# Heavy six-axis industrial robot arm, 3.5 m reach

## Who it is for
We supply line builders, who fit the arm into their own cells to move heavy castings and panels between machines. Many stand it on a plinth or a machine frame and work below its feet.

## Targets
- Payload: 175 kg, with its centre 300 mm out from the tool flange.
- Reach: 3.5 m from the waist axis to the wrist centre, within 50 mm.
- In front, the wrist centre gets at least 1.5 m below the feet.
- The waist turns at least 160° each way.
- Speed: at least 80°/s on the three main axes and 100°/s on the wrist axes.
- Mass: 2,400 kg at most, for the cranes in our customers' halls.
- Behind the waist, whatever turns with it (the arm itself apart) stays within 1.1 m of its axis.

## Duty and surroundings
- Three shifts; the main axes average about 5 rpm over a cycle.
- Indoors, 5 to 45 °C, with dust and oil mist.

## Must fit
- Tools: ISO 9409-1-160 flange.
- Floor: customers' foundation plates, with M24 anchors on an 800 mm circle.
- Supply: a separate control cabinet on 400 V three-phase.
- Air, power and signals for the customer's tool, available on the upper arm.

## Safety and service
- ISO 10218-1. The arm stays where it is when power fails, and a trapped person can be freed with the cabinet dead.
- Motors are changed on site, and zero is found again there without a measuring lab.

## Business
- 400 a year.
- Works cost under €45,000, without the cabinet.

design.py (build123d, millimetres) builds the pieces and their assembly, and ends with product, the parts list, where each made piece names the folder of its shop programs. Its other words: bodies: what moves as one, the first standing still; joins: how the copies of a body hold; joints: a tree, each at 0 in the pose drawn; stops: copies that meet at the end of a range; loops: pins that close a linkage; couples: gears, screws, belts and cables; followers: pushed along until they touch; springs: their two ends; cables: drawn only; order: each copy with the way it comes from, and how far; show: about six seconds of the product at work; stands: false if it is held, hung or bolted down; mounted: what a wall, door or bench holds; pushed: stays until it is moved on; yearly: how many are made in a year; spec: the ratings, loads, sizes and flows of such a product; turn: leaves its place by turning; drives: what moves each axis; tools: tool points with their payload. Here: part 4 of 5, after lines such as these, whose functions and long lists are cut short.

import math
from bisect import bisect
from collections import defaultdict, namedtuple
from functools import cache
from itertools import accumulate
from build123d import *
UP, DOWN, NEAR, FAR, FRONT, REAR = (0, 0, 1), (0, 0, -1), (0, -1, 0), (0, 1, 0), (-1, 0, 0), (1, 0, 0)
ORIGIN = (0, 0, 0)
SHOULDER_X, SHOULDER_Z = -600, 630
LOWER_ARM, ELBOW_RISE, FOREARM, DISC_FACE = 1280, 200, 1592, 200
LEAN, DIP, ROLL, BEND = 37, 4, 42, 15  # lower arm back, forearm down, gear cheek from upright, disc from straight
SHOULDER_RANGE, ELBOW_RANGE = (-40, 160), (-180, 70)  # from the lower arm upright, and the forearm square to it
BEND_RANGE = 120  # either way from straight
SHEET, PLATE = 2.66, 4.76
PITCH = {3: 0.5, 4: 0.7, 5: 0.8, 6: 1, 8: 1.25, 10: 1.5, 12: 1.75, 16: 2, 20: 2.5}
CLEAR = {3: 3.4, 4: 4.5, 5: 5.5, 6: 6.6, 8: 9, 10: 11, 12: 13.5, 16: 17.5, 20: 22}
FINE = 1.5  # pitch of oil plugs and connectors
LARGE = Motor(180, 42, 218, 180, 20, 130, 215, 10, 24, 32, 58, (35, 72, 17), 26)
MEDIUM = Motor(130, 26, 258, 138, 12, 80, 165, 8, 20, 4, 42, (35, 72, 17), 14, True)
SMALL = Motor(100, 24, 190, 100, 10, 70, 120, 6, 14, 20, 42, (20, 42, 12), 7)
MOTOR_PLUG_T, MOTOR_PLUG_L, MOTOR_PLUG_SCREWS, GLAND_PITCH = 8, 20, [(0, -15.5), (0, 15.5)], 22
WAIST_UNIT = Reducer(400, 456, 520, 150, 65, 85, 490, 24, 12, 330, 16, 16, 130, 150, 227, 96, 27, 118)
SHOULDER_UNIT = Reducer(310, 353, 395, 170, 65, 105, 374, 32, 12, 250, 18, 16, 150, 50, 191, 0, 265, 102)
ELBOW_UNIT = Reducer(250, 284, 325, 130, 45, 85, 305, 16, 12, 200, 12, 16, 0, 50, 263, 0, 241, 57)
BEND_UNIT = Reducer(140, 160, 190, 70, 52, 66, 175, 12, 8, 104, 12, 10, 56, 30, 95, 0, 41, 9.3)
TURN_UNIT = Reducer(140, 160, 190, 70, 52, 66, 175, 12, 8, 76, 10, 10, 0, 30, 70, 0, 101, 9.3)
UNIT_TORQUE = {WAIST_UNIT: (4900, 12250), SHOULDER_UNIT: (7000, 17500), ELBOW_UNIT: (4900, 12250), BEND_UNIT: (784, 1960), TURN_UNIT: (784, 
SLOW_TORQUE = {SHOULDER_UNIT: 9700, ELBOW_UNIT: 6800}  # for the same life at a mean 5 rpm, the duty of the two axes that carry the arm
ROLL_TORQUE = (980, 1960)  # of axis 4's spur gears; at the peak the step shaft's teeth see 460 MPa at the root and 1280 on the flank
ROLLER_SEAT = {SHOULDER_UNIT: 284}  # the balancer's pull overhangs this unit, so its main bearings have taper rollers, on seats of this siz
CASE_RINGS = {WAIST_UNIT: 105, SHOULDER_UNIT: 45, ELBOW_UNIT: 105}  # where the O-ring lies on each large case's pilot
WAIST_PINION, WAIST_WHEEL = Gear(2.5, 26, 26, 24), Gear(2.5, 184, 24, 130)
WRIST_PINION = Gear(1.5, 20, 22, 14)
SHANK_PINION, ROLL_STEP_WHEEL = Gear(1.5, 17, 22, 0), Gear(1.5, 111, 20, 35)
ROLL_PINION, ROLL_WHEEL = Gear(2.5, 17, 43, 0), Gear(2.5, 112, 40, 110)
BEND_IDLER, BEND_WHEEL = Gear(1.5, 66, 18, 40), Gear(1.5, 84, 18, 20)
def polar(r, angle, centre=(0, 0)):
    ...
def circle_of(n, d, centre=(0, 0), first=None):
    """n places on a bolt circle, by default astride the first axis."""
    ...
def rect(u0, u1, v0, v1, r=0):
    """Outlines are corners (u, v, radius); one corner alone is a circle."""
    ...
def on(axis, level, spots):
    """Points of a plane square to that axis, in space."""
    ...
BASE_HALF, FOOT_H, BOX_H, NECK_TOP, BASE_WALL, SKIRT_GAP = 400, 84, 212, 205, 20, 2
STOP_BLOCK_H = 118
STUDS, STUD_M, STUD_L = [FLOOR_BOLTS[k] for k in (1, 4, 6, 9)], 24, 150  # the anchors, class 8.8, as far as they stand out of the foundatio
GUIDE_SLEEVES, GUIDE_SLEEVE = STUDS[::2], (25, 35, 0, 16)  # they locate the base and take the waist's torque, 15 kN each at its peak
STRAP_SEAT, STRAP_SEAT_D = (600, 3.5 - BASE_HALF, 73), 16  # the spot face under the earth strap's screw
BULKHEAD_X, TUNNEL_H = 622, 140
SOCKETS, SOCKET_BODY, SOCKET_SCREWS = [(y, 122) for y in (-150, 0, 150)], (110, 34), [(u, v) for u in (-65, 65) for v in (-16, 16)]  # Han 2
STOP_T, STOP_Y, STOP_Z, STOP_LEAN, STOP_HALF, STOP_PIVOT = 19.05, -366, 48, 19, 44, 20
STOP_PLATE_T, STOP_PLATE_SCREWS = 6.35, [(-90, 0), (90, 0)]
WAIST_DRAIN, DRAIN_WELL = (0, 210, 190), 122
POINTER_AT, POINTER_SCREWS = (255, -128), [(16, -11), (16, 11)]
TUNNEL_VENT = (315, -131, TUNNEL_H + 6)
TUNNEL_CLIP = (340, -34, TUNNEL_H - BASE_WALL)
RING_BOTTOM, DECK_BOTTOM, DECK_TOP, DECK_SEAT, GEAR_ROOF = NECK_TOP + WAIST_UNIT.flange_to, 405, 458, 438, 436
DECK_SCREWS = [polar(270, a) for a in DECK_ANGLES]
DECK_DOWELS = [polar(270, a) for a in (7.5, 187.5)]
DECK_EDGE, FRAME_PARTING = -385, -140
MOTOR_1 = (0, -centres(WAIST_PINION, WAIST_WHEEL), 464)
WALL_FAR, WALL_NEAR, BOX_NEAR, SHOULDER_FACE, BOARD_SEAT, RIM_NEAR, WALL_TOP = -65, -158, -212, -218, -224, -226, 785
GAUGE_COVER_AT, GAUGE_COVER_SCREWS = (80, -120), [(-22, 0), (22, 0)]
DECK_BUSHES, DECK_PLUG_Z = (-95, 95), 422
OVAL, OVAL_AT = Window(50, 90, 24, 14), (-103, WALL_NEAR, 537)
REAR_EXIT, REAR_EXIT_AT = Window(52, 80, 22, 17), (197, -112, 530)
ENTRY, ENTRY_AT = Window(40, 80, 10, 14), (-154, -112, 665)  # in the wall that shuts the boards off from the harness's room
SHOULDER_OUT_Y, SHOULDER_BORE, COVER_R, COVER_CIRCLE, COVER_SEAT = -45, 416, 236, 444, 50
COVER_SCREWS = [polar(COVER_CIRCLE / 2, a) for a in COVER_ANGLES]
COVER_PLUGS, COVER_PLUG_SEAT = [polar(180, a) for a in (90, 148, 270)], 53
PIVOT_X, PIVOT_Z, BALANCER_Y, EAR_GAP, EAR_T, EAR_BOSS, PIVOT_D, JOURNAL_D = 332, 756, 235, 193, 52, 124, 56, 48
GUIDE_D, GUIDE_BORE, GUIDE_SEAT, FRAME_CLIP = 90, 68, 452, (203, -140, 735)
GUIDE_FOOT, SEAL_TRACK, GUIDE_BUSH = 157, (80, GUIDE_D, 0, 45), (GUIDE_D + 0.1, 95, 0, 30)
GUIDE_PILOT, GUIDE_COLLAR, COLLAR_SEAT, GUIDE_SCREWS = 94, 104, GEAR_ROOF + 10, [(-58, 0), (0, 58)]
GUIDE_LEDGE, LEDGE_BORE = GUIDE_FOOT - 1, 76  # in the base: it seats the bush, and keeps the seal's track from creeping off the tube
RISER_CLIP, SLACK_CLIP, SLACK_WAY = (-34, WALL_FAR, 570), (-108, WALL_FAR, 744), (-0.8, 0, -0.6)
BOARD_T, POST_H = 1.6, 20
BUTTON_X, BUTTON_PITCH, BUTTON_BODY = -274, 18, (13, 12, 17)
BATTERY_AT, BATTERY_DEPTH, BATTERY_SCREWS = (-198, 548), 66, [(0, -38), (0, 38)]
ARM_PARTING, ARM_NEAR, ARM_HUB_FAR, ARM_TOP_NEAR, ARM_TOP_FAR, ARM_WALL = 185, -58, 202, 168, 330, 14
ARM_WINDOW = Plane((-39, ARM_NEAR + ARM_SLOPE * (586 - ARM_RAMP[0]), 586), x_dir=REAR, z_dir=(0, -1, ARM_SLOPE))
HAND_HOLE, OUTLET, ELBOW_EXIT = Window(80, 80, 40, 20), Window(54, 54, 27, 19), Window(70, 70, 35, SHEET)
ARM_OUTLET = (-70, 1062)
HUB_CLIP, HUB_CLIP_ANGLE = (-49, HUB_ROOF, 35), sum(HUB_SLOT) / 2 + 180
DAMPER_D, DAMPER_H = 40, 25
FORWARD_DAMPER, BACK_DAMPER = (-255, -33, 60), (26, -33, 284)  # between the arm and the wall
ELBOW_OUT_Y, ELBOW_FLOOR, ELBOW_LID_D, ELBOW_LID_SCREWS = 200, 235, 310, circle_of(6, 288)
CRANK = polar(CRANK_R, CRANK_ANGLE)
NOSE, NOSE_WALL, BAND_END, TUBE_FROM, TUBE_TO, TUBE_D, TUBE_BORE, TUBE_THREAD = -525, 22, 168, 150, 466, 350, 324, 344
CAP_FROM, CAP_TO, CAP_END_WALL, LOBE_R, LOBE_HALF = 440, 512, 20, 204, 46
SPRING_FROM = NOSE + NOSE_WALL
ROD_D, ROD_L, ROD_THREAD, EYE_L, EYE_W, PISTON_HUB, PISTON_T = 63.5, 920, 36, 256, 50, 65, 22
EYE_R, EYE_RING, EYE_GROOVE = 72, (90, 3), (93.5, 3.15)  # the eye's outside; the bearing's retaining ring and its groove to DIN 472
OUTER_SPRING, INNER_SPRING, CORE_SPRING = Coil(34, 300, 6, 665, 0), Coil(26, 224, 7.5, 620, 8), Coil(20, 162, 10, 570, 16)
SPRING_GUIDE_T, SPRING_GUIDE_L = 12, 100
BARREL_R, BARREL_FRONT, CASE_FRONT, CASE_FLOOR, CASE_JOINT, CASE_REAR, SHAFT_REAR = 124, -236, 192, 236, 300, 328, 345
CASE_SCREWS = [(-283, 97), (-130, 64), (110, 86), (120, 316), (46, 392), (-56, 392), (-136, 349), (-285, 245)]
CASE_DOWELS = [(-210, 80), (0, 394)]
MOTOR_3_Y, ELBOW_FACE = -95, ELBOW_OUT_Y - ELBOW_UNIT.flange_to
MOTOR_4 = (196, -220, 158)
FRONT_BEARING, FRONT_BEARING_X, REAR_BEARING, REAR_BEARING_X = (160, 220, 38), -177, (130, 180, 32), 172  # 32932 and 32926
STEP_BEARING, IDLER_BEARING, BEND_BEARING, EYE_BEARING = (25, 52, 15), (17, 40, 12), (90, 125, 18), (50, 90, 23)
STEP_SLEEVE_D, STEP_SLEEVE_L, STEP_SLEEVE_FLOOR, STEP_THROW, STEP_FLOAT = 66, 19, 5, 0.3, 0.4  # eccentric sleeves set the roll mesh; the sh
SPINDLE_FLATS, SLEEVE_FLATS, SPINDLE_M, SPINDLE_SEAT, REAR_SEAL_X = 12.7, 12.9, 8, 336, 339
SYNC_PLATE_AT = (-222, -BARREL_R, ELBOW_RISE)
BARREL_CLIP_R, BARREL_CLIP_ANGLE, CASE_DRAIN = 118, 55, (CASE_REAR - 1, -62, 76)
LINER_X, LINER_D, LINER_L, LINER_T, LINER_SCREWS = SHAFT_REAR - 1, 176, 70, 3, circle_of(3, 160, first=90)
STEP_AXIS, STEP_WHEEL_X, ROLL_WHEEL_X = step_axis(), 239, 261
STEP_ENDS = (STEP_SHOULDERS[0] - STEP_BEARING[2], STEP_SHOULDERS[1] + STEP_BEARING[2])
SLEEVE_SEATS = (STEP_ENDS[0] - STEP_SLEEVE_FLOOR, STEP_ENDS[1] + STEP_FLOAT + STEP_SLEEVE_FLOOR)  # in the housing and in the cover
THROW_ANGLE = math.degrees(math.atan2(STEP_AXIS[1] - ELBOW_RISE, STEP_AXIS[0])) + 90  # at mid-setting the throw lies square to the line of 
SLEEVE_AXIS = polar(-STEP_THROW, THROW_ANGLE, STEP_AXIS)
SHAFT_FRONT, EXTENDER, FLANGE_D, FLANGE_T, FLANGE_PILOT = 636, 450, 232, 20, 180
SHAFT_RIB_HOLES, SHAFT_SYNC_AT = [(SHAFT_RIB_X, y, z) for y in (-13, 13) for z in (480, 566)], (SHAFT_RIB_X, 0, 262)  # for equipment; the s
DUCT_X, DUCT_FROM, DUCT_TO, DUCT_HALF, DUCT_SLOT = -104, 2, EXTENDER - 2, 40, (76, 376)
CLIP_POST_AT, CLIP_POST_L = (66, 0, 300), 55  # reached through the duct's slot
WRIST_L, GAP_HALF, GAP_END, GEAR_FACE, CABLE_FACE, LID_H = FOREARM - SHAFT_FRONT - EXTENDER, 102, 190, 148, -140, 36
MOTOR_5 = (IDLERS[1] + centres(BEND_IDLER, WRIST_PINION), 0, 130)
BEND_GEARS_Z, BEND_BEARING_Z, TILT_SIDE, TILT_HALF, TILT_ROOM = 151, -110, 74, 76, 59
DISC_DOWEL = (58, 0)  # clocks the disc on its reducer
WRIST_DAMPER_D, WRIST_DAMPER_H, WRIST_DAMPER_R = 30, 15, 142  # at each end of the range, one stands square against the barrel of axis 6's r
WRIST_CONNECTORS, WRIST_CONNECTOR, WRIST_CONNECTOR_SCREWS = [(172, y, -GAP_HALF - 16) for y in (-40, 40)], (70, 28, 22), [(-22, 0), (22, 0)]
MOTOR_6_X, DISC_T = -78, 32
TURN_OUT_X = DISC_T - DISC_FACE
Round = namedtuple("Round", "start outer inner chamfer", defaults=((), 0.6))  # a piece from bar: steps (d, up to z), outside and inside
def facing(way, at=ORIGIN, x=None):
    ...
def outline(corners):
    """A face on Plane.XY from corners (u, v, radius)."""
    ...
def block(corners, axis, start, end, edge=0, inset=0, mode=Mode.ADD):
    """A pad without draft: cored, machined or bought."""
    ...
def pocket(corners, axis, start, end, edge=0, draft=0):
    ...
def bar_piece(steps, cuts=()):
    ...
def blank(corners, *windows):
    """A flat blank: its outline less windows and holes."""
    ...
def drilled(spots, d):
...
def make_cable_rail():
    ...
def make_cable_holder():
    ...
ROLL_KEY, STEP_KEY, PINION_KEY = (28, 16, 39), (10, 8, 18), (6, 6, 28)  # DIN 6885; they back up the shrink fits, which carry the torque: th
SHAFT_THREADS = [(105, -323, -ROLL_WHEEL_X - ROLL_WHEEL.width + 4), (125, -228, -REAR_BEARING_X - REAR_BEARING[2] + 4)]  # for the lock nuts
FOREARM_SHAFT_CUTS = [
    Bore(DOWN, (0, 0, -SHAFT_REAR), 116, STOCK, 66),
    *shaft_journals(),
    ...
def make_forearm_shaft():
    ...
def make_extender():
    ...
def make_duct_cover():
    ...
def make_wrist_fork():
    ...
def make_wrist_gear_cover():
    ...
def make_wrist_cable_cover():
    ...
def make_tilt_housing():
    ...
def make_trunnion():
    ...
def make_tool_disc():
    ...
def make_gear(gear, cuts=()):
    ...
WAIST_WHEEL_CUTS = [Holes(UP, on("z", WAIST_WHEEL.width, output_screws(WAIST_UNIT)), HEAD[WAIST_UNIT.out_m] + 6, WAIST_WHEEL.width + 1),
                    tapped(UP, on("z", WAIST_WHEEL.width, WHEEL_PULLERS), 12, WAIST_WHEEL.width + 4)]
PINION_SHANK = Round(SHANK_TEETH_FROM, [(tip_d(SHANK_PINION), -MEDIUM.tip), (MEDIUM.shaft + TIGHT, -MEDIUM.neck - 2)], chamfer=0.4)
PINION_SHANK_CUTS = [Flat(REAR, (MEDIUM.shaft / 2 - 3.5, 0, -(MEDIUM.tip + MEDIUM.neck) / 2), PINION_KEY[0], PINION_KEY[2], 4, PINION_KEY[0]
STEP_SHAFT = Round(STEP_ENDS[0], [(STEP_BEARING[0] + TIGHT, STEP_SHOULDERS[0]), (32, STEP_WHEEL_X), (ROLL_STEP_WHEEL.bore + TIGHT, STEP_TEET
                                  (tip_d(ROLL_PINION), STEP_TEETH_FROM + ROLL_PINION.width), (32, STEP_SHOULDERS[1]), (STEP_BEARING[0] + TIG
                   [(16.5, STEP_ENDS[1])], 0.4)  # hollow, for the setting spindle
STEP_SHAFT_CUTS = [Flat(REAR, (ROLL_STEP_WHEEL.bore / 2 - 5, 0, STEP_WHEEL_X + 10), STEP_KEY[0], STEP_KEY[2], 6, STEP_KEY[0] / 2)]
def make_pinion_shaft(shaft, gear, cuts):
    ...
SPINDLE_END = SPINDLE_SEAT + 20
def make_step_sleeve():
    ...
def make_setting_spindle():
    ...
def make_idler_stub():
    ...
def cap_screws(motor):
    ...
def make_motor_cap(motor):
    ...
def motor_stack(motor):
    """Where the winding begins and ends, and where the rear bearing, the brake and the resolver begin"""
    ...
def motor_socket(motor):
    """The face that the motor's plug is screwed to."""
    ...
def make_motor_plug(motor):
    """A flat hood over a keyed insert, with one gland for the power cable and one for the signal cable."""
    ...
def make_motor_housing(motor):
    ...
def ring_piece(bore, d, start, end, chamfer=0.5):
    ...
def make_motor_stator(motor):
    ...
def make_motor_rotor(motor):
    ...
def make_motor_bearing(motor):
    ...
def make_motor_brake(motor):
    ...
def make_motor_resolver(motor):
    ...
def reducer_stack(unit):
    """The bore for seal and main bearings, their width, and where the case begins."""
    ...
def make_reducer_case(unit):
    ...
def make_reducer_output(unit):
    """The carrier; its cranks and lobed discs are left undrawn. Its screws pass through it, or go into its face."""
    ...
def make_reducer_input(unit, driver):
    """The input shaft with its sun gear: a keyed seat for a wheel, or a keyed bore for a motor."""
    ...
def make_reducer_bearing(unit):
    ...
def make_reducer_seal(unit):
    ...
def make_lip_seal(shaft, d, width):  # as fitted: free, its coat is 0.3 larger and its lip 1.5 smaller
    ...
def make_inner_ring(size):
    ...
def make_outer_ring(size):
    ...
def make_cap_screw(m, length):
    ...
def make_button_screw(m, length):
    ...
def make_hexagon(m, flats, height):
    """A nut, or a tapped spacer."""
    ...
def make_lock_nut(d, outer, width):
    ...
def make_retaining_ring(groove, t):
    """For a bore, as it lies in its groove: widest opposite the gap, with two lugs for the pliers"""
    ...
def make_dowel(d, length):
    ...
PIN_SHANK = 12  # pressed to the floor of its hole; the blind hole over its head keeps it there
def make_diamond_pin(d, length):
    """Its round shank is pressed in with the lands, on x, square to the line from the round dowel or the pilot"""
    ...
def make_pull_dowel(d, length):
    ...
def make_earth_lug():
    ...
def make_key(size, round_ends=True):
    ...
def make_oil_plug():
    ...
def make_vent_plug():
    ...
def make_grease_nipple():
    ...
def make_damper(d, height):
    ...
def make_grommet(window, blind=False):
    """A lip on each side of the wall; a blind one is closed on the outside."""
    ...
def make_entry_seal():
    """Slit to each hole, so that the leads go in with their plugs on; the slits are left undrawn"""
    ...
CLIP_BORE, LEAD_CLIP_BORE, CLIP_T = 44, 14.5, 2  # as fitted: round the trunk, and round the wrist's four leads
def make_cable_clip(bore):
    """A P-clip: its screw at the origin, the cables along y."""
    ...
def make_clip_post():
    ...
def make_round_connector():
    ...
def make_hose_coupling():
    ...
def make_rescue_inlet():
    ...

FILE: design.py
def make_base_socket():
    w, h = SOCKET_BODY[0] / 2, SOCKET_BODY[1] / 2
    with BuildPart() as piece:
        extrude(blank(rect(-70, 70, -22, 22, 4), *drilled(SOCKET_SCREWS, CLEAR[4])), 4, dir=UP)
        block(rect(-w, w, -h, h, 3), "z", -22, 28)
        pocket(rect(3 - w, w - 3, 3 - h, h - 3, 2), "z", 28, 12)
    return piece.part


def make_wrist_connector():
    length, width, height = WRIST_CONNECTOR
    return sheet_piece(blank(rect(-length / 2, length / 2, -width / 2, width / 2, 3), *drilled(WRIST_CONNECTOR_SCREWS, CLEAR[4])), height)


def make_battery():
    with BuildPart() as piece:
        block(rect(-20, 20, -44, 44, 4), "z", 0, BATTERY_DEPTH, 2)
        for spot in BATTERY_SCREWS:
            pocket([(*spot, 2)], "z", 0, 11)
    return piece.part


def make_push_button():
    with BuildPart() as piece:
        w, h, height = BUTTON_BODY
        block(rect(-w / 2, w / 2, -h / 2, h / 2), "z", 0, height)
        block([(0, 0, 5.5)], "z", height, POST_H + PLATE, 1)
    return piece.part


# ================================================================ where the links stand
FLOOR = Location()
SHOULDER = Pos(SHOULDER_X, 0, SHOULDER_Z)
LOWER = SHOULDER * Rot(0, LEAN, 0)
UPPER = LOWER * Pos(0, 0, LOWER_ARM) * Rot(0, -LEAN - DIP, 0)
WRIST = UPPER * Pos(-FOREARM, 0, ELBOW_RISE) * Rot(ROLL, 0, 0)
FORE = WRIST * Pos(FOREARM, 0, 0) * Rot(0, -90, 0)
EXTENSION = FORE * Pos(0, 0, SHAFT_FRONT)
TILT = WRIST * Rot(0, 0, BEND)


def point(frame, p=ORIGIN):
    return [round(v, 4) for v in (frame * Pos(*p)).position]


def direction(frame, way=UP):
    return [round(v, 7) for v in ((frame * Pos(*way)).position - frame.position).normalized()]


def seat(frame, way, at=ORIGIN, x=None):
    return frame * facing(way, at, x).location


CRANK_AT = point(LOWER, (CRANK[0], BALANCER_Y, CRANK[1]))
EYE_Z = -math.hypot(PIVOT_X - CRANK_AT[0], PIVOT_Z - CRANK_AT[2])
BALANCER = Pos(PIVOT_X, BALANCER_Y, PIVOT_Z) * Rot(0, math.degrees(math.atan2(PIVOT_X - CRANK_AT[0], PIVOT_Z - CRANK_AT[2])), 0)
PISTON_Z = EYE_Z + EYE_L + ROD_L
SPRING_TO = PISTON_Z + PISTON_HUB
SPRING_MIDDLE = (SPRING_FROM + SPRING_TO) / 2
PACKS = [(("balancer", SPRING_FROM), ("spring guide", SPRING_MIDDLE - SPRING_GUIDE_T / 2)), (("spring guide", SPRING_MIDDLE + SPRING_GUIDE_T / 2), ("piston", SPRING_TO))]


def spring_length(coil):
    return (SPRING_TO - SPRING_FROM - SPRING_GUIDE_T) / 2 - 2 * coil.step


def make_spring(coil):
    return sheet_piece(blank([(0, 0, coil.outer / 2)], [(0, 0, coil.outer / 2 - coil.wire)]), spring_length(coil))


# ================================================================ parts list
ORANGE = "#dd5222 paint"
IRON, CAST_ALU, MILD, C45, ALLOY, CASE_STEEL = "ductile iron", "aluminium A356", "mild steel S235", "steel C45", "alloy steel 42CrMo4", "case-hardening steel 16MnCr5"
pieces, makers = {}, {}


def thread(d, start, end, male=False, pitch=None):
    return {"male": male, "d": d, "pitch": pitch or PITCH[d], "from": list(start), "to": list(end)}


def axial_thread(d, start, end, male=False, pitch=None):
    return thread(d, (0, 0, start), (0, 0, end), male, pitch)


def made(name, material, finish, maker, *sizes, **more):
    pieces[name] = {"folder": name.lower().replace(" ", "_"), "material": material, "finish": finish, **more}
    makers[name] = (maker, sizes)


def bought(name, label, maker, *sizes, **more):
    pieces[name] = {"bought": label, **more}
    makers[name] = (maker, sizes)
    return name


made("Base", IRON, ORANGE, make_base)
made("Base lid", MILD, "#8b8577 paint", make_base_lid)
made("Rating plate", MILD, "blackened steel", make_rating_plate)
made("Socket plate", MILD, "zinc steel", make_socket_plate)
made("Stop pin", "structural steel S355", "zinc steel", make_stop_pin)
made("Stop plate", MILD, "blackened steel", make_stop_plate)
made("Pointer", MILD, ORANGE, make_pointer)
made("Waist ring", IRON, ORANGE, make_waist_ring)
made("Zero tab", MILD, ORANGE, make_zero_tab)
made("Stop lug", IRON, ORANGE, make_stop_lug)
made("Cable guide", "acetal (POM)", "black plastic", make_cable_guide)
made("Seal track", "bearing steel 100Cr6", "steel", make_seal_track)
made("Frame", IRON, ORANGE, make_frame)
made("Shoulder cover", IRON, ORANGE, make_shoulder_cover)
made("Board lid", MILD, ORANGE, make_board_lid)
made("Battery hatch", MILD, ORANGE, make_battery_hatch)
made("Button guard", "acetal (POM)", "#3f4354 plastic", make_button_guard)
made("Guard bar", "acetal (POM)", "black plastic", make_guard_bar)
made("Button membrane", "rubber NBR", "black rubber", make_button_membrane)
made("Lid gasket", "rubber NBR", "black rubber", make_lid_gasket)
made("Hatch gasket", "rubber NBR", "black rubber", make_hatch_gasket)
made("Gauge cover", MILD, "zinc steel", make_gauge_cover)
made("Brake board", "FR4", "green", make_brake_board)
made("Measuring board", "FR4", "green", make_measuring_board)
made("Lower arm", IRON, ORANGE, make_lower_arm)
made("Elbow lid", MILD, ORANGE, make_elbow_lid)
made("Balancer shell", IRON, ORANGE, make_balancer_shell, threads=[axial_thread(TUBE_THREAD, BAND_END, TUBE_FROM - 3, pitch=2)])
made("Balancer tube", "structural steel S355", ORANGE, make_balancer_tube,
     threads=[axial_thread(TUBE_THREAD, TUBE_FROM, BAND_END - 3.5, True, 2), axial_thread(TUBE_THREAD, TUBE_TO, CAP_FROM + 3.5, True, 2)])
made("Tube lug", "structural steel S355", ORANGE, make_tube_lug)
made("Balancer cap", IRON, ORANGE, make_balancer_cap, threads=[axial_thread(TUBE_THREAD, CAP_FROM, TUBE_TO + 3, pitch=2)])
made("Balancer lid", MILD, ORANGE, make_balancer_lid)
made("Pivot bush", "phosphor bronze", "phosphor bronze", make_pivot_bush)
made("Pivot pin", ALLOY, ORANGE, make_pivot_pin)
made("Rod bush", "phosphor bronze", "phosphor bronze", make_rod_bush)
made("Piston rod", "hardened shaft steel", "steel", make_piston_rod, threads=[axial_thread(ROD_THREAD, PISTON_ROD.start, -3.5, True, FINE)])
made("Piston", IRON, "cast iron", make_piston)
made("Spring guide", IRON, "cast iron", make_spring_guide)
made("Rod eye", IRON, ORANGE, make_rod_eye, threads=[thread(ROD_THREAD, (EYE_L - 5, 0, 0), (EYE_L - 55, 0, 0), pitch=FINE)])
made("Outer spring", "spring steel", "blackened steel", make_spring, OUTER_SPRING)
made("Inner spring", "spring steel", "blackened steel", make_spring, INNER_SPRING)
made("Core spring", "spring steel", "blackened steel", make_spring, CORE_SPRING)
made("Crank spacer", C45, "steel", make_crank_spacer)
made("Crank pin", ALLOY, "steel", make_crank_pin)
made("Arm housing", IRON, ORANGE, make_arm_housing)
made("Gear case cover", CAST_ALU, ORANGE, make_gear_case_cover)
made("Cable liner", "PA6", "white plastic", make_cable_liner)
made("Sync plate", MILD, "zinc steel", make_sync_plate)
made("Plug bracket", MILD, "zinc steel", make_plug_bracket)
made("Cable rail", MILD, "zinc steel", make_cable_rail)
made("Cable holder", MILD, ORANGE, make_cable_holder)
made("Forearm shaft", IRON, ORANGE, make_forearm_shaft, threads=[axial_thread(d, start, shoulder - 3.5, True, 2) for d, start, shoulder in SHAFT_THREADS])
made("Extender", IRON, ORANGE, make_extender)
made("Duct cover", CAST_ALU, ORANGE, make_duct_cover)
made("Wrist fork", IRON, ORANGE, make_wrist_fork)
made("Wrist gear cover", CAST_ALU, ORANGE, make_wrist_gear_cover)
made("Wrist cable cover", CAST_ALU, ORANGE, make_wrist_cable_cover)
made("Tilt housing", IRON, ORANGE, make_tilt_housing)
made("Trunnion", C45, "steel", make_trunnion)
made("Tool disc", ALLOY, "blackened steel", make_tool_disc)
made("Step shaft", CASE_STEEL, "steel", make_pinion_shaft, STEP_SHAFT, ROLL_PINION, STEP_SHAFT_CUTS)
made("Shank pinion", CASE_STEEL, "steel", make_pinion_shaft, PINION_SHANK, SHANK_PINION, PINION_SHANK_CUTS)
made("Setting spindle", C45, "zinc steel", make_setting_spindle, threads=[axial_thread(SPINDLE_M, SPINDLE_END, SPINDLE_SEAT - 4, True)])
made("Step sleeve", C45, "steel", make_step_sleeve)
made("Idler stub", C45, "steel", make_idler_stub)
for name, gear in {"Waist pinion": WAIST_PINION, "Waist wheel": WAIST_WHEEL, "Wrist pinion": WRIST_PINION, "Step wheel": ROLL_STEP_WHEEL, "Roll wheel": ROLL_WHEEL,
                   "Bend idler": BEND_IDLER, "Bend wheel": BEND_WHEEL}.items():
    made(name, CASE_STEEL, "steel", make_gear, gear, WAIST_WHEEL_CUTS * (gear == WAIST_WHEEL))

MOTORS = {LARGE: ("Large", 7, 35, 78), MEDIUM: ("Medium", 3.1, 24, 65), SMALL: ("Small", 2.5, 8, 24)}  # kW, N m held without end, peak N m
WINDINGS = {LARGE: (1.3, 4000), MEDIUM: (2.3, 2000), SMALL: (1.5, 3500)}  # N m per A, and the top rpm, where they give back under 320 V
PLUG_AMPS = {LARGE: 70, MEDIUM: 40, SMALL: 16}
for motor, (size, kw, rated, peak) in MOTORS.items():
    per_amp, top_rpm = WINDINGS[motor]
    label = f"AC servo motor 400 V {kw} kW, {rated} N m at standstill, {peak} N m peak, {per_amp} N m/A, to {top_rpm} rpm, with shaft seal, 24 V spring brake, resolver of 100 ohm at 4 kHz, and thermistor"
    made(f"{size} motor cap", CAST_ALU, ORANGE, make_motor_cap, motor)
    bought(f"{size} motor housing", label, make_motor_housing, motor, finish=ORANGE, material="aluminium", grams=240 * motor.kg,
           threads=[thread(5, (*p, motor.length), (*p, motor.length - 12)) for p in cap_screws(motor)]
           + [thread(4, *[motor_socket(motor).from_local_coords((*p, z)) for z in (0, -10)]) for p in MOTOR_PLUG_SCREWS])
    bought(f"{size} motor plug", f"keyed motor plug 690 V, 3 + PE of {PLUG_AMPS[motor]} A and 10 signal contacts, sealed hood with two glands", make_motor_plug, motor,
           finish=ORANGE, material="aluminium", grams=motor.width)
    for part, maker, finish, share in (("stator", make_motor_stator, "copper", 380), ("rotor", make_motor_rotor, "steel", 230), ("bearing", make_motor_bearing, "steel", 10),
                                       ("brake", make_motor_brake, "blackened steel", 115), ("resolver", make_motor_resolver, "brass", 15)):
        bought(f"{size} motor {part}", label, maker, motor, finish=finish, material="steel", grams=share * motor.kg)

REDUCERS = {WAIST_UNIT: ("Waist", WAIST_WHEEL), SHOULDER_UNIT: ("Shoulder", LARGE), ELBOW_UNIT: ("Elbow", LARGE), BEND_UNIT: ("Bend", BEND_WHEEL), TURN_UNIT: ("Turn", SMALL)}
for unit, (axis, driver) in REDUCERS.items():
    kind = "taper roller" if unit in ROLLER_SEAT else "angular contact"
    label = f"cycloidal reducer {unit.flange_d} x {unit.length}, {unit.ratio}:1, with {kind} main bearings and lip seal"
    label += ", {} N m rated at 15 rpm, {} N m peak".format(*UNIT_TORQUE[unit])
    if unit in SLOW_TORQUE:
        label += f", {SLOW_TORQUE[unit]} N m at 5 rpm"
    shaft = round(0.006 * (unit.in_d ** 2 - unit.bore ** 2) * (unit.in_to - unit.length / 2))
    bought(f"{axis} reducer case", label, make_reducer_case, unit, finish=ORANGE, material="steel", grams=round(300 * unit.kg))
    bought(f"{axis} reducer output", label, make_reducer_output, unit, finish="blackened steel", material="steel", grams=round(628 * unit.kg) - shaft,
           threads=[thread(unit.out_m, (*p, 0), (*p, 30)) for p in output_screws(unit) if not unit.grip])
    bought(f"{axis} reducer input", label, make_reducer_input, unit, driver, finish="steel", material="steel", grams=shaft)
    bought(f"{axis} main bearing", label, make_reducer_bearing, unit, finish="steel", material="steel", grams=round(35 * unit.kg))
    bought(f"{axis} reducer seal", label, make_reducer_seal, unit, finish="black rubber", material="rubber NBR", grams=round(2 * unit.kg))

for name, label, size in (("Front bearing", "taper roller bearing 32932", FRONT_BEARING), ("Rear bearing", "taper roller bearing 32926", REAR_BEARING),
                          ("Step bearing", "cylindrical roller bearing NJ 205 E, C 32.5 kN, C0 27 kN", STEP_BEARING), ("Idler bearing", "BEARING 6203", IDLER_BEARING),
                          ("Bend bearing", "sealed ball bearing 61918 2RS", BEND_BEARING), ("Eye bearing", "spherical roller bearing 22210", EYE_BEARING)):
    bought(f"{name} inner ring", label, make_inner_ring, size, finish="steel", material="steel")
    bought(f"{name} outer ring", label, make_outer_ring, size, finish="steel", material="steel")
for name, size in {"Guide seal": (GUIDE_D, 110, 12), "Front seal": (180, FRONT_BEARING[1], 15), "Rear seal": (100, 130, 12), "Inner eye seal": (60, 80, 8), "Outer eye seal": (60, 90, 8)}.items():
    bought(name, "radial lip seal {} x {} x {}".format(*size), make_lip_seal, *size, finish="black rubber", material="rubber NBR")
for d, outer, width in ((105, 140, 22), (125, 160, 24)):
    bought(f"Lock nut M{d}", f"precision lock nut M{d}x2 with three axial locking screws", make_lock_nut, d, outer, width, finish="steel", material="steel",
           threads=[axial_thread(d, 0, width, pitch=2)])
bought("Roll key", "key steel DIN 6880 {} x {}, {} long".format(*ROLL_KEY), make_key, ROLL_KEY, False, finish="steel", material="steel")
for name, size in {"Step key": STEP_KEY, "Pinion key": PINION_KEY}.items():
    bought(name, "parallel key DIN 6885 A {} x {} x {}".format(*size), make_key, size, finish="steel", material="steel")
for name, bore in [*[(f"{MOTORS[m][0]} motor O-ring", m.spigot + 10) for m in MOTORS], *[(f"{REDUCERS[u][0]} O-ring", u.case_d - 5) for u in CASE_RINGS],
                   ("Cover O-ring", SHOULDER_BORE - 5), ("Guide O-ring", GUIDE_PILOT - 5), ("Track O-ring", SEAL_TRACK[0] - 5)]:
    bought(name, f"ORING {bore}x3", Torus, bore / 2 + 1.5, 1.5, material="rubber NBR")
bought("Retaining ring", "retaining ring for bores DIN 472 {} x {}".format(*EYE_RING), make_retaining_ring, EYE_GROOVE[0], EYE_RING[1], finish="blackened steel", material="spring steel")
bought("Dowel", "ISO2338 10x24", make_dowel, 10, 24)
bought("Diamond pin", "diamond locating pin 10 x 25, hardened, with m6 shank", make_diamond_pin, 10, 25, finish="steel", material="steel")
bought("Lug dowel", "ISO2338 20x40", make_dowel, 20, 40)
bought("Guide bush", "wrapped plain bush ISO 3547 90 x 95 x 30, PTFE lined", ring_piece, *GUIDE_BUSH, finish="steel", material="steel")
bought("Guide sleeve", "guide bush DIN 179 A 25 x 35 x 36, as far as it stands out of the foundation plate", ring_piece, *GUIDE_SLEEVE, 1, finish="steel", material="steel")
bought("Stop pivot", f"pull dowel DIN 7979 {STOP_PIVOT} x 60, tapped M10", make_pull_dowel, STOP_PIVOT, 60, finish="steel", material="steel")
bought("Guide washer", "wide washer 6.4 x 25 x 1.5", ring_piece, 6.4, 25, 0, 1.5, 0.1, finish="zinc steel", material="steel")
bought("Bonded seal", "bonded sealing washer 10.7 x 16 x 1.5", ring_piece, 10.7, 16, 0, 1.5, 0.1, finish="zinc steel", material="steel")
bought("Stop nut", "ISO7040 M6", make_hexagon, 6, 10, 7)
bought("Sealing nut", f"sealing lock nut M{SPINDLE_M} with polyamide ring", make_hexagon, SPINDLE_M, 13, 8, finish="zinc steel", material="steel", threads=[axial_thread(SPINDLE_M, 0, 8)])
bought("Bulkhead nut", "ISO4035 M20x1.5", make_hexagon, 20, 30, 10)
bought("Earth lug", "ring terminal M6 for 6 mm2", make_earth_lug, finish="copper", material="copper")
bought("Floor stud", f"ROD M{STUD_M}x{STUD_L}", sheet_piece, outline([(0, 0, STUD_M / 2)]), -STUD_L)
bought("Floor washer", f"heavy washer DIN 7349 M{STUD_M}", ring_piece, STUD_M + 1, 50, 0, 10, finish="blackened steel", material="steel")
bought("Floor nut", f"ISO4032 M{STUD_M}", make_hexagon, STUD_M, 36, 21.5)
bought("Idler washer", "washer DIN 9021 M8", ring_piece, 8.4, 24, 0, 2, 0.2, finish="zinc steel", material="steel")
bought("Board post", f"hexagon spacer M3 x {POST_H}", make_hexagon, 3, 5.5, POST_H, finish="brass", material="brass", threads=[axial_thread(3, 0, POST_H)])
bought("Oil plug", "screw plug DIN 908 M16x1.5 with sealing ring", make_oil_plug, finish="zinc steel", material="steel", threads=[axial_thread(16, 0, -10.5, True, FINE)])
bought("Vent plug", "pressure vent M16x1.5 with membrane, IP68", make_vent_plug, finish="black plastic", material="PA6", threads=[axial_thread(16, 0, -8, True, FINE)])
bought("Grease nipple", "grease nipple DIN 71412 A M12x1.5", make_grease_nipple, finish=ORANGE, material="steel", threads=[axial_thread(12, 0, -6.5, True, FINE)])
bought("Deck bush", "flanged thread reducer M20 to M12", bar_piece, Round(-20, [(20, 0), (30, 8)], [(12, 8)], 1), finish="blackened steel", material="steel",
       threads=[axial_thread(20, 0, -20, True)])
for name, d, height, grams in (("Damper", DAMPER_D, DAMPER_H, 70), ("Wrist damper", WRIST_DAMPER_D, WRIST_DAMPER_H, 30)):
    bought(name, f"polyurethane buffer {d} x {height}, 95 Shore A, with M8 stud", make_damper, d, height, finish=ORANGE, material="TPU", grams=grams, threads=[axial_thread(8, 0, -13, True)])
bought("Window plug", f"blind grommet for a hole of {HAND_HOLE.w}", make_grommet, HAND_HOLE, True, finish=ORANGE, material="rubber NBR")
for name, window in {"Oval grommet": OVAL, "Rear grommet": REAR_EXIT, "Outlet grommet": OUTLET, "Elbow grommet": ELBOW_EXIT}.items():
    bought(name, f"open cable grommet for a hole of {window.w} by {window.h}", make_grommet, window, finish="black rubber", material="rubber NBR")
bought("Entry seal", f"sealing grommet for eight cables, for a hole of {ENTRY.w} by {ENTRY.h}", make_entry_seal, finish="black rubber", material="rubber NBR")
bought("Cable clip", f"P-clip {CLIP_BORE}, rubber lined", make_cable_clip, CLIP_BORE, finish="blackened steel", material="steel")
bought("Lead clip", "P-clip 14, rubber lined", make_cable_clip, LEAD_CLIP_BORE, finish="blackened steel", material="steel")
bought("Clip post", f"hexagon spacer M6 x {CLIP_POST_L}, male and female", make_clip_post, finish="zinc steel", material="steel",
       threads=[axial_thread(6, 0, -10, True), axial_thread(6, CLIP_POST_L, CLIP_POST_L - 14)])
bought("Round connector", "keyed circular connector 600 V 30 A for the tool, bulkhead socket M20x1.5", make_round_connector, finish="#555a5c paint", material="zinc", grams=300,
       threads=[axial_thread(20, 0, -16, True, FINE)])
bought("Hose coupling", "bulkhead hose coupling M20x1.5", make_hose_coupling, finish="brass", material="brass", threads=[axial_thread(20, 0, -16, True, FINE)])
bought("Rescue inlet", "keyed two-pole inlet 24 V with 5 A fuse and screw cap, bulkhead M20x1.5", make_rescue_inlet, finish="black plastic", material="PA6", grams=30,
       threads=[axial_thread(20, 0, -16, True, FINE)])
bought("Base socket", "keyed modular heavy-duty connector size 24 B, 690 V: 6 x 70 A, 3 x 40 A, 12 x 16 A and PE, in its bulkhead housing", make_base_socket,
       finish="grey paint", material="aluminium", grams=450)
bought("Signal socket", "keyed heavy-duty connector size 24 B, 24 x 16 A, in its screened bulkhead housing", make_base_socket, finish="grey paint", material="aluminium", grams=400)
bought("Wrist connector", "keyed in-line connector pair 500 V, 3 + PE of 16 A and 10 signal contacts", make_wrist_connector, finish="black plastic", material="PA6", grams=60)
bought("Battery", "lithium backup battery pack 7.2 V 17 Ah, two D cells, with protection and thermistor, in its holder", make_battery, finish="black plastic", material="ABS", grams=260,
       threads=[thread(4, (*p, 0), (*p, 11)) for p in BATTERY_SCREWS])
bought("Brake button", "snap-action push button for boards, two-pole changeover, silver contacts 3 A 30 V DC, 13 x 12 x 17", make_push_button, finish="#3f4354 plastic", material="PA6", grams=8)

# ================================================================ assembly, from the base out
# Cap screws are class 12.9. All screws, and the balancer's threads, are set with thread locker. The flat joints round oil rooms (the reducers' faces,
# the deck on the waist ring, both gear covers) and the motor caps are closed with flange sealant. Neither is drawn
places, bodies, joins, joints, couples, drives = defaultdict(list), defaultdict(list), [], [], [], []


def fit(name, body, *where):
    """Copies of a piece on a body; gives their names."""
    names = [f"{name}-{len(places[name]) + k + 1}" for k in range(len(where))]
    places[name] += where
    bodies[body] += names
    return names


def step(names, frame, way=UP, travel=80):
    return {"put": names, "from": direction(frame, way), "travel": travel}


def put(name, body, *where, way=UP, travel=80):
    return step(fit(name, body, *where), where[0], way, travel)


def pressed(into, putting, how="press"):
    joins.extend([copy, into, how] for copy in putting["put"])
    return putting


def aside(name, steps, frame, way=UP, travel=400):
    """What is built on the bench, then fitted as one."""
    return [{"group": name, "steps": steps}, step([f"@{name}"], frame, way, travel)]


def screws(m, length, body, face, grip, spots, head="Cap", clear=10):
    """Screws through a part that is grip thick and lies on a face."""
    standard, maker = {"Cap": ("ISO4762", make_cap_screw), "Button": ("ISO7380", make_button_screw)}[head]
    name = bought(f"{head} screw M{m}x{length}", f"{standard} M{m}x{length}", maker, m, length, **({"finish": ORANGE} if head == "Cap" else {}))
    return put(name, body, *[face * Pos(u, v, grip) for u, v in spots], travel=length + clear)


def diamond_pin(into, body, face, spot, centre=(0, 0)):
    """Clocks a joint that a pilot or a round dowel locates at `centre`."""
    line = math.degrees(math.atan2(spot[1] - centre[1], spot[0] - centre[0]))
    return pressed(into, put("Diamond pin", body, face * Pos(*spot, -PIN_SHANK) * Rot(0, 0, line + 90)))


def dowel_pair(into, body, face, spots):
    return [pressed(into, put("Dowel", body, face * Pos(*spots[0], -12))), diamond_pin(into, body, face, spots[1], spots[0])]


def hinge(name, on_body, moves, frame, way=UP, **more):
    joints.append({"name": name, "type": "hinge", "on": on_body, "moves": moves, "at": point(frame), "axis": direction(frame, way), **more})


def bearing(name, frame, inner, outer, way=UP, end_float=0):
    """inner, outer: each ring's body, and the copy that it is pressed on or in."""
    rings = fit(f"{name} inner ring", inner[0], frame) + fit(f"{name} outer ring", outer[0], frame * Pos(0, 0, end_float))
    joins.extend([ring, mate, "press"] for ring, (_, mate) in zip(rings, (inner, outer)) if mate)
    return step(rings, frame, way, 160)


def reducer(unit, frame, case_body, output_body, input_body, sense, output_at=None, way=UP):
    """sense: 1 if the output turns about its own +z when the joint goes forward."""
    axis, (_, width, start) = REDUCERS[unit][0], reducer_stack(unit)
    ends = fit(f"{axis} reducer input", input_body, frame) + fit(f"{axis} reducer output", output_body, output_at or frame)
    hinge(input_body, case_body, input_body, frame * Pos(0, 0, unit.length))
    couples.append({"follows": input_body, "drive": axis.lower(), "ratio": sense * unit.ratio, "between": ends, "unit": True})
    parts = (fit(f"{axis} reducer case", case_body, frame) + ends + fit(f"{axis} reducer seal", case_body, frame * Pos(0, 0, start + 0.5))
             + fit(f"{axis} main bearing", case_body, frame * Pos(0, 0, start + 8), frame * Pos(0, 0, unit.length - width)))
    if unit == TURN_UNIT:  # its pin is pressed in at the bench, with the anvil on the carrier's back
        return aside("turn reducer", [{"put": parts}, diamond_pin(ends[1], output_body, seat(frame, DOWN), DISC_DOWEL)], frame, way, 320)
    if unit not in CASE_RINGS:
        return [step(parts, frame, way, 320)]
    return aside(f"{axis.lower()} reducer", [{"put": parts}, put(f"{axis} O-ring", case_body, frame * Pos(0, 0, CASE_RINGS[unit]), way=(0, 0, -way[2]))], frame, way, 320)


def limits_of(unit):
    rated, peak = UNIT_TORQUE[unit]
    return SLOW_TORQUE.get(unit, rated), peak


def servo(motor, joint, frame, body, ratio, speed, limits, rotor_at=None, pinion=None):
    """A motor with its cap, O-ring, pinion and plug, and the drive that it gives its joint at 85% efficiency. Its inverter keeps it within the gearing's limits."""
    size, _, rated, peak = MOTORS[motor]
    name, rotor_at, top = f"{size} motor", rotor_at or frame, frame * Pos(0, 0, motor.length)
    by = fit(f"{name} stator", body, frame) + fit(f"{name} rotor", f"{joint} rotor", rotor_at)
    rated, peak = (round(min(0.85 * ratio * torque, limit)) for torque, limit in zip((rated, peak), limits))
    drives.append({"joint": joint, "by": by, "rated": rated, "peak": peak, "speed": speed, "brake": True})
    unit = [fit(f"{name} {part}", body, frame)[0] for part in ("housing", "brake", "resolver")] + by
    unit += fit(f"{name} bearing", body, frame * Pos(0, 0, 6), frame * Pos(0, 0, motor_stack(motor)[2]))
    bench = [{"put": unit}]  # the pinion goes on before the cap, with the anvil on the rotor's rear end
    if motor.bored:
        bench += aside(f"{joint} pinion", [pressed(by[1], {"put": fit(pinion, f"{joint} rotor", rotor_at)}),
                                           put("Pinion key", f"{joint} rotor", seat(rotor_at, REAR, PINION_SHANK_CUTS[0].at))], rotor_at, DOWN, 80)
    elif pinion:
        bench.append(pressed(by[1], put(pinion, f"{joint} rotor", rotor_at * Pos(0, 0, -motor.tip), way=DOWN)))
    socket = frame * motor_socket(motor).location
    bench += [put(f"{name} cap", body, top), screws(5, 20, body, top, 12, cap_screws(motor)), put(f"{name} O-ring", body, frame * Pos(0, 0, 1.2), way=DOWN),
              put(f"{name} plug", body, socket), screws(4, 16, body, socket, MOTOR_PLUG_T, MOTOR_PLUG_SCREWS)]
    return [*aside(f"{joint} motor", bench, frame, UP, 400),
            screws(motor.screw, 5 * round((motor.flange_t + 1.5 * motor.screw) / 5), body, frame, motor.flange_t, circle_of(4, motor.circle))]


def in_mesh(a, a_at, a_angle, b, b_at):
    """The angle at which gear b's teeth lie in the gaps of gear a."""
    line = math.degrees(math.atan2(b_at[1] - a_at[1], b_at[0] - a_at[0]))
    return line + 180 + (180 + (line - a_angle) * a.teeth) / b.teeth


def geared(follower, gear, copy, driver, driving_gear, driving_copy):
    couples.append({"follows": follower, "drive": driver, "ratio": -driving_gear.teeth / gear.teeth, "between": [copy, driving_copy]})


def clip(body, face, sheet=0, travel=80, name="Cable clip"):
    """Screwed into a casting, or through a sheet of that thickness into a nut."""
    steps = [put(name, body, face, travel=travel), screws(6, 16 if sheet > 3 else 12, body, face, CLIP_T, [(0, 0)], "Button")]
    return steps + [put("Stop nut", body, seat(face, DOWN, (0, 0, -sheet)), travel=15)] if sheet else steps


# ---------------------------------------------------------------- base and waist
hinge("waist", "base", "frame", Pos(0, 0, RING_BOTTOM), range=[-180, 180])
BULKHEAD, BOX_TOP = seat(FLOOR, REAR, (BULKHEAD_X, 0, 0)), Pos(0, 0, BOX_H)
STOP_AXIS, STOP_TOP, POINTER_FOOT = seat(FLOOR, NEAR, (0, STOP_Y, STOP_Z)), Pos(0, STOP_Y, STOP_BLOCK_H), Pos(*POINTER_AT, TUNNEL_H) * Rot(0, 0, -90)
WAIST_SEAT, LUG_SEAT = Pos(0, 0, NECK_TOP), seat(FLOOR, FAR, (0, STOP_LUG_SEAT, 0), FRONT)
ROTOR_1 = Pos(MOTOR_1) * Rot(0, 0, in_mesh(WAIST_WHEEL, ORIGIN, 0, WAIST_PINION, MOTOR_1))
TUNNEL_GRIP, ENTRY_SEAT = seat(FLOOR, DOWN, TUNNEL_CLIP, FAR), seat(FLOOR, FRONT, ENTRY_AT, NEAR)
RISER_GRIP, SLACK_GRIP = seat(FLOOR, FAR, RISER_CLIP), seat(FLOOR, FAR, SLACK_CLIP, tuple(Vector(SLACK_WAY).cross(Vector(FAR))))
hinge("stop pin", "base", "stop pin", STOP_AXIS, range=[0, 2 * STOP_LEAN])
hinge("waist rotor", "frame", "waist rotor", ROTOR_1)
order = [
    {"put": fit("Base", "base", FLOOR)},
    *clip("base", TUNNEL_GRIP, travel=140), put("Vent plug", "base", Pos(TUNNEL_VENT)),

    screws(6, 12, "base", seat(FLOOR, NEAR, STRAP_SEAT), 0, [(0, 0)], "Button"),  # for an earth strap
    put("Stop plate", "base", STOP_TOP), screws(8, 20, "base", STOP_TOP, STOP_PLATE_T, STOP_PLATE_SCREWS, "Button"),
    put("Stop pin", "stop pin", STOP_AXIS * Pos(0, 0, -STOP_T / 2) * Rot(0, 0, -STOP_LEAN), way=FAR, travel=150),
    pressed("Base-1", put("Stop pivot", "base", seat(FLOOR, NEAR, (0, 61 - BASE_HALF, STOP_Z)))),
    put("Pointer", "base", POINTER_FOOT), screws(6, 12, "base", POINTER_FOOT, SHEET, POINTER_SCREWS, "Button"),
    pressed("Base-1", put("Guide bush", "base", Pos(0, 0, GUIDE_LEDGE))),
    pressed("Base-1", put("Guide seal", "base", Pos(0, 0, NECK_TOP - 17))), put("Oil plug", "base", seat(FLOOR, FAR, WAIST_DRAIN)),
    *aside("waist gearbox", [
        {"put": fit("Waist ring", "frame", FLOOR)},
        *reducer(WAIST_UNIT, WAIST_SEAT, "frame", "base", "waist wheel", -1, way=DOWN),
        screws(12, 40, "frame", seat(FLOOR, DOWN, (0, 0, RING_BOTTOM)), WAIST_UNIT.flange_to - WAIST_UNIT.flange_from, case_screws(WAIST_UNIT)),
        pressed("Waist reducer input-1", put("Waist wheel", "waist wheel", WAIST_SEAT * Pos(0, 0, WAIST_UNIT.in_to - WAIST_WHEEL.width))),
        put("Zero tab", "frame", ZERO_TAB_SEAT.location), screws(5, 12, "frame", ZERO_TAB_SEAT.location, SHEET, ZERO_TAB_SCREWS, "Button"),
        pressed("Waist ring-1", put("Lug dowel", "frame", LUG_SEAT * Pos(*STOP_LUG_DOWEL, -20))),
        put("Stop lug", "frame", LUG_SEAT), screws(16, 60, "frame", LUG_SEAT, STOP_LUG_GRIP, STOP_LUG_SCREWS)], FLOOR),
    screws(16, 160, "base", WAIST_SEAT, WAIST_UNIT.grip, output_screws(WAIST_UNIT), clear=110),
    *dowel_pair("Waist ring-1", "frame", Pos(0, 0, DECK_BOTTOM), DECK_DOWELS),
    *aside("turning frame", [
        {"put": fit("Frame", "frame", FLOOR)},
        {"put": fit("Entry seal", "frame", ENTRY_SEAT), "path": [[-60, 0, 0], [0, -320, 0]]},
        put("Deck bush", "frame", *[seat(FLOOR, NEAR, (x, DECK_EDGE, DECK_PLUG_Z)) for x in DECK_BUSHES]),
        put("Gauge cover", "frame", GAUGE_SEAT.location), screws(6, 12, "frame", GAUGE_SEAT.location, SHEET, GAUGE_COVER_SCREWS, "Button"),
        put("Oval grommet", "frame", seat(FLOOR, NEAR, OVAL_AT)), put("Rear grommet", "frame", seat(FLOOR, REAR, REAR_EXIT_AT))], FLOOR),
    screws(16, 60, "frame", FLOOR, DECK_SEAT, DECK_SCREWS, clear=500),
    *aside("guide tube", [{"put": fit("Cable guide", "frame", FLOOR)},
                          *[put(name, "frame", Pos(0, 0, sum(groove[2:]) / 2), way=DOWN, travel=300) for name, groove in zip(("Guide O-ring", "Track O-ring"), GUIDE_GROOVES)],
                          pressed("Cable guide-1", put("Seal track", "frame", Pos(0, 0, GUIDE_FOOT), way=DOWN))], FLOOR, UP, 780),
    put("Guide washer", "frame", *[Pos(*p, GUIDE_SEAT) for p in GUIDE_SCREWS]), screws(6, 10, "frame", Pos(0, 0, GUIDE_SEAT), 1.5, GUIDE_SCREWS),
    *clip("frame", RISER_GRIP), *clip("frame", SLACK_GRIP),
    *servo(LARGE, "waist", Pos(MOTOR_1), "frame", WAIST_UNIT.ratio * WAIST_WHEEL.teeth / WAIST_PINION.teeth, 100, limits_of(WAIST_UNIT), ROTOR_1, "Waist pinion"),
    put("Oil plug", "frame", seat(FLOOR, NEAR, (0, DECK_EDGE, DECK_PLUG_Z))),
]
geared("waist rotor", WAIST_PINION, "Waist pinion-1", "waist wheel", WAIST_WHEEL, "Waist wheel-1")

# ---------------------------------------------------------------- shoulder
SHOULDER_SEAT, COVER = seat(SHOULDER, NEAR, (0, SHOULDER_OUT_Y, 0)), seat(SHOULDER, NEAR, (0, SHOULDER_FACE, 0))
HUB = seat(LOWER, NEAR, (0, SHOULDER_OUT_Y, 0))
MOTOR_2_SEAT = COVER * Pos(0, 0, COVER_SEAT) * Rot(0, 0, 90)
HUB_GRIP = seat(LOWER, NEAR, HUB_CLIP, on("y", 0, [polar(1, HUB_CLIP_ANGLE - 90)])[0])
SHOULDER_ENDS, ELBOW_ENDS = [end + LEAN for end in SHOULDER_RANGE], [end - LEAN - DIP for end in ELBOW_RANGE]
hinge("shoulder", "frame", "lower arm", SHOULDER_SEAT * Pos(0, 0, SHOULDER_UNIT.flange_from), range=SHOULDER_ENDS)
order += [
    *reducer(SHOULDER_UNIT, SHOULDER_SEAT, "frame", "lower arm", "shoulder rotor", 1, HUB),
    screws(12, 60, "frame", SHOULDER_SEAT, SHOULDER_UNIT.flange_to, case_screws(SHOULDER_UNIT)),
    *aside("dressed arm", [
        {"put": fit("Lower arm", "lower arm", LOWER)}, *clip("lower arm", HUB_GRIP, travel=320),
        *[put("Damper", "lower arm", seat(LOWER, way, p), travel=20) for way, p in ((REAR, BACK_DAMPER), (DOWN, FORWARD_DAMPER), *ELBOW_DAMPERS)]], LOWER, FAR, 700),
    screws(16, 180, "lower arm", HUB, SHOULDER_UNIT.grip, output_screws(SHOULDER_UNIT)),
    put("Window plug", "lower arm", LOWER * ARM_WINDOW.location),
    put("Outlet grommet", "lower arm", seat(LOWER, NEAR, (ARM_OUTLET[0], ARM_PARTING - 4, ARM_OUTLET[1]))),
    *aside("shoulder lid", [{"put": fit("Shoulder cover", "frame", COVER)}, put("Cover O-ring", "frame", COVER * Pos(0, 0, sum(COVER_GROOVE[1:]) / 2), way=DOWN),
                            put("Oil plug", "frame", *[COVER * Pos(*p, COVER_PLUG_SEAT) for p in COVER_PLUGS])], COVER),
    screws(10, 35, "frame", COVER, 16, COVER_SCREWS),
    *servo(LARGE, "shoulder", MOTOR_2_SEAT, "frame", SHOULDER_UNIT.ratio, 90, limits_of(SHOULDER_UNIT), COVER * Pos(0, 0, COVER_SEAT)),
]

# ---------------------------------------------------------------- elbow and forearm roll
ELBOW_SEAT, HEAD_SEAT = seat(UPPER, NEAR, (0, ELBOW_OUT_Y, 0)), seat(LOWER, NEAR, (0, ELBOW_OUT_Y, LOWER_ARM))
MOTOR_3_SEAT, MOTOR_4_SEAT, ELBOW_LID = seat(UPPER, NEAR, (0, MOTOR_3_Y, 0)), seat(UPPER, FRONT, MOTOR_4), seat(LOWER, FAR, (0, ELBOW_LID_Y, LOWER_ARM))
GEAR_CASE = seat(UPPER, REAR)
ROLL_AXIS = GEAR_CASE * Pos(0, ELBOW_RISE) * Rot(0, 0, 90 + ROLL)
STEP_ANGLE = in_mesh(ROLL_WHEEL, (0, ELBOW_RISE), 90 + ROLL, ROLL_PINION, STEP_AXIS)
STEP = GEAR_CASE * Pos(*STEP_AXIS) * Rot(0, 0, STEP_ANGLE)
SLEEVE, LINER = GEAR_CASE * Pos(*SLEEVE_AXIS) * Rot(0, 0, THROW_ANGLE), GEAR_CASE * Pos(0, ELBOW_RISE, LINER_X)
ROTOR_4 = seat(UPPER, FRONT, MOTOR_4, (0, *polar(1, in_mesh(ROLL_STEP_WHEEL, STEP_AXIS, STEP_ANGLE, SHANK_PINION, MOTOR_4[1:]))))
hinge("elbow", "lower arm", "arm housing", ELBOW_SEAT * Pos(0, 0, ELBOW_UNIT.flange_from), range=ELBOW_ENDS)
hinge("roll", "arm housing", "forearm", ROLL_AXIS, range=[-300 - 90 - ROLL, 300 - 90 - ROLL])
hinge("step shaft", "arm housing", "step shaft", STEP * Pos(0, 0, ROLL_WHEEL_X))
hinge("roll rotor", "arm housing", "roll rotor", ROTOR_4, DOWN)
geared("step shaft", ROLL_PINION, "Step shaft-1", "roll", ROLL_WHEEL, "Roll wheel-1")
geared("roll rotor", SHANK_PINION, "Shank pinion-1", "step shaft", ROLL_STEP_WHEEL, "Step wheel-1")


def sleeved_bearing(n, sleeve_at, bearing_at, end_float=0):
    """Its outer ring is pressed into the eccentric sleeve at the bench; the inner ring, which comes out, goes onto the step shaft warm."""
    return aside(f"step sleeve {n}", [{"put": fit("Step sleeve", "arm housing", sleeve_at)},
                                      bearing("Step bearing", bearing_at, ("step shaft", "Step shaft-1"), ("arm housing", f"Step sleeve-{n}"), UP, end_float)], sleeve_at, DOWN, 80)


order += [
    *aside("upper arm", [
        {"put": fit("Arm housing", "arm housing", UPPER)},
        bearing("Front bearing", FORE * Pos(0, 0, -FRONT_BEARING_X), ("forearm", "Forearm shaft-1"), ("arm housing", "Arm housing-1")),
        pressed("Arm housing-1", put("Front seal", "arm housing", ROLL_AXIS * Pos(0, 0, BARREL_FRONT + 1), way=DOWN)),
        put("Forearm shaft", "forearm", FORE, travel=700),
        bearing("Rear bearing", ROLL_AXIS * Pos(0, 0, REAR_BEARING_X), ("forearm", "Forearm shaft-1"), ("arm housing", "Arm housing-1")),
        put("Lock nut M125", "forearm", ROLL_AXIS * Pos(0, 0, REAR_BEARING_X + REAR_BEARING[2]), travel=160),
        {"put": fit("Roll key", "forearm", seat(FORE, REAR, FOREARM_SHAFT_CUTS[-1].at)), "path": [[18 * v for v in direction(FORE, REAR)], [120 * v for v in direction(ROLL_AXIS)]]},
        *aside("step gear", [{"put": fit("Step shaft", "step shaft", STEP)}, put("Step key", "step shaft", seat(STEP, REAR, STEP_SHAFT_CUTS[0].at)),
                             pressed("Step shaft-1", put("Step wheel", "step shaft", STEP * Pos(0, 0, STEP_WHEEL_X), way=DOWN)),
                             *sleeved_bearing(1, SLEEVE * Pos(0, 0, SLEEVE_SEATS[0]), STEP * Pos(0, 0, STEP_ENDS[0]))], STEP),
        pressed("Forearm shaft-1", put("Roll wheel", "forearm", ROLL_AXIS * Pos(0, 0, ROLL_WHEEL_X), travel=120)),
        put("Lock nut M105", "forearm", ROLL_AXIS * Pos(0, 0, ROLL_WHEEL_X + ROLL_WHEEL.width)),
        put("Setting spindle", "arm housing", SLEEVE, travel=140),
        *sleeved_bearing(2, seat(SLEEVE, DOWN, (0, 0, SLEEVE_SEATS[1])), seat(STEP, DOWN, (0, 0, STEP_ENDS[1])), -STEP_FLOAT),
        *dowel_pair("Arm housing-1", "arm housing", GEAR_CASE * Pos(0, 0, CASE_JOINT), CASE_DOWELS),
        *aside("gear case lid", [{"put": fit("Gear case cover", "arm housing", UPPER)},
                                 pressed("Gear case cover-1", put("Rear seal", "arm housing", FORE * Pos(0, 0, -REAR_SEAL_X)))], GEAR_CASE),
        screws(8, 30, "arm housing", GEAR_CASE, CASE_JOINT + 16, CASE_SCREWS), put("Sealing nut", "arm housing", SLEEVE * Pos(0, 0, SPINDLE_SEAT), travel=30),
        *[put("Oil plug", "arm housing", seat(UPPER, way, p)) for way, p in (*HOUSING_PLUGS, (REAR, CASE_DRAIN))],
        put("Cable liner", "arm housing", LINER), screws(5, 12, "arm housing", LINER, LINER_T, LINER_SCREWS, "Button"),
        pressed("Arm housing-1", put("Sync plate", "arm housing", seat(UPPER, NEAR, SYNC_PLATE_AT)), "glue"),
        pressed("Forearm shaft-1", put("Sync plate", "forearm", seat(FORE, FRONT, SHAFT_SYNC_AT, UP)), "glue"),
        *reducer(ELBOW_UNIT, ELBOW_SEAT, "arm housing", "lower arm", "elbow rotor", -1, HEAD_SEAT, DOWN),
        screws(12, 60, "arm housing", seat(UPPER, FAR), ELBOW_OUT_Y - ELBOW_UNIT.flange_from, case_screws(ELBOW_UNIT)),
        *servo(MEDIUM, "roll", MOTOR_4_SEAT, "arm housing", ROLL_WHEEL.teeth / ROLL_PINION.teeth * ROLL_STEP_WHEEL.teeth / SHANK_PINION.teeth, 150, ROLL_TORQUE, ROTOR_4, "Shank pinion"),
        *servo(LARGE, "elbow", MOTOR_3_SEAT, "arm housing", ELBOW_UNIT.ratio, 90, limits_of(ELBOW_UNIT))], UPPER, NEAR),
    screws(16, 60, "lower arm", seat(LOWER, FAR, (0, 0, LOWER_ARM)), ELBOW_FLOOR, output_screws(ELBOW_UNIT)),
    put("Elbow lid", "lower arm", ELBOW_LID), screws(6, 12, "lower arm", ELBOW_LID, SHEET, ELBOW_LID_SCREWS, "Button"), put("Elbow grommet", "lower arm", ELBOW_LID * Pos(0, 0, SHEET)),
]

# ---------------------------------------------------------------- wrist
BEND_OUTPUT, TURN_SEAT, TRUNNION_SEAT = TILT * Pos(0, 0, TILT_SIDE), seat(TILT, REAR, (TURN_OUT_X, 0, 0)), seat(TILT, DOWN, (0, 0, -TILT_SIDE))
DISC, MOTOR_5_SEAT, MOTOR_6_SEAT = seat(TILT, FRONT, (TURN_OUT_X, 0, 0)), seat(WRIST, DOWN, MOTOR_5, FRONT), seat(TILT, REAR, (MOTOR_6_X, 0, 0), UP)
GEAR_LID, CABLE_LID, DUCT = WRIST * Pos(0, 0, GEAR_FACE), seat(WRIST, DOWN, (0, 0, CABLE_FACE)), seat(EXTENSION, FRONT, (DUCT_X, 0, 0), NEAR)
WRIST_PLUGS = [seat(WRIST, DOWN, p) for p in WRIST_CONNECTORS]
BEND_ENDS = [-BEND_RANGE - BEND, BEND_RANGE - BEND]
hinge("bend", "forearm", "tilt", WRIST, range=BEND_ENDS)
hinge("turn", "tilt", "disc", TURN_SEAT * Pos(0, 0, TURN_UNIT.length / 2), range=[-360, 360])
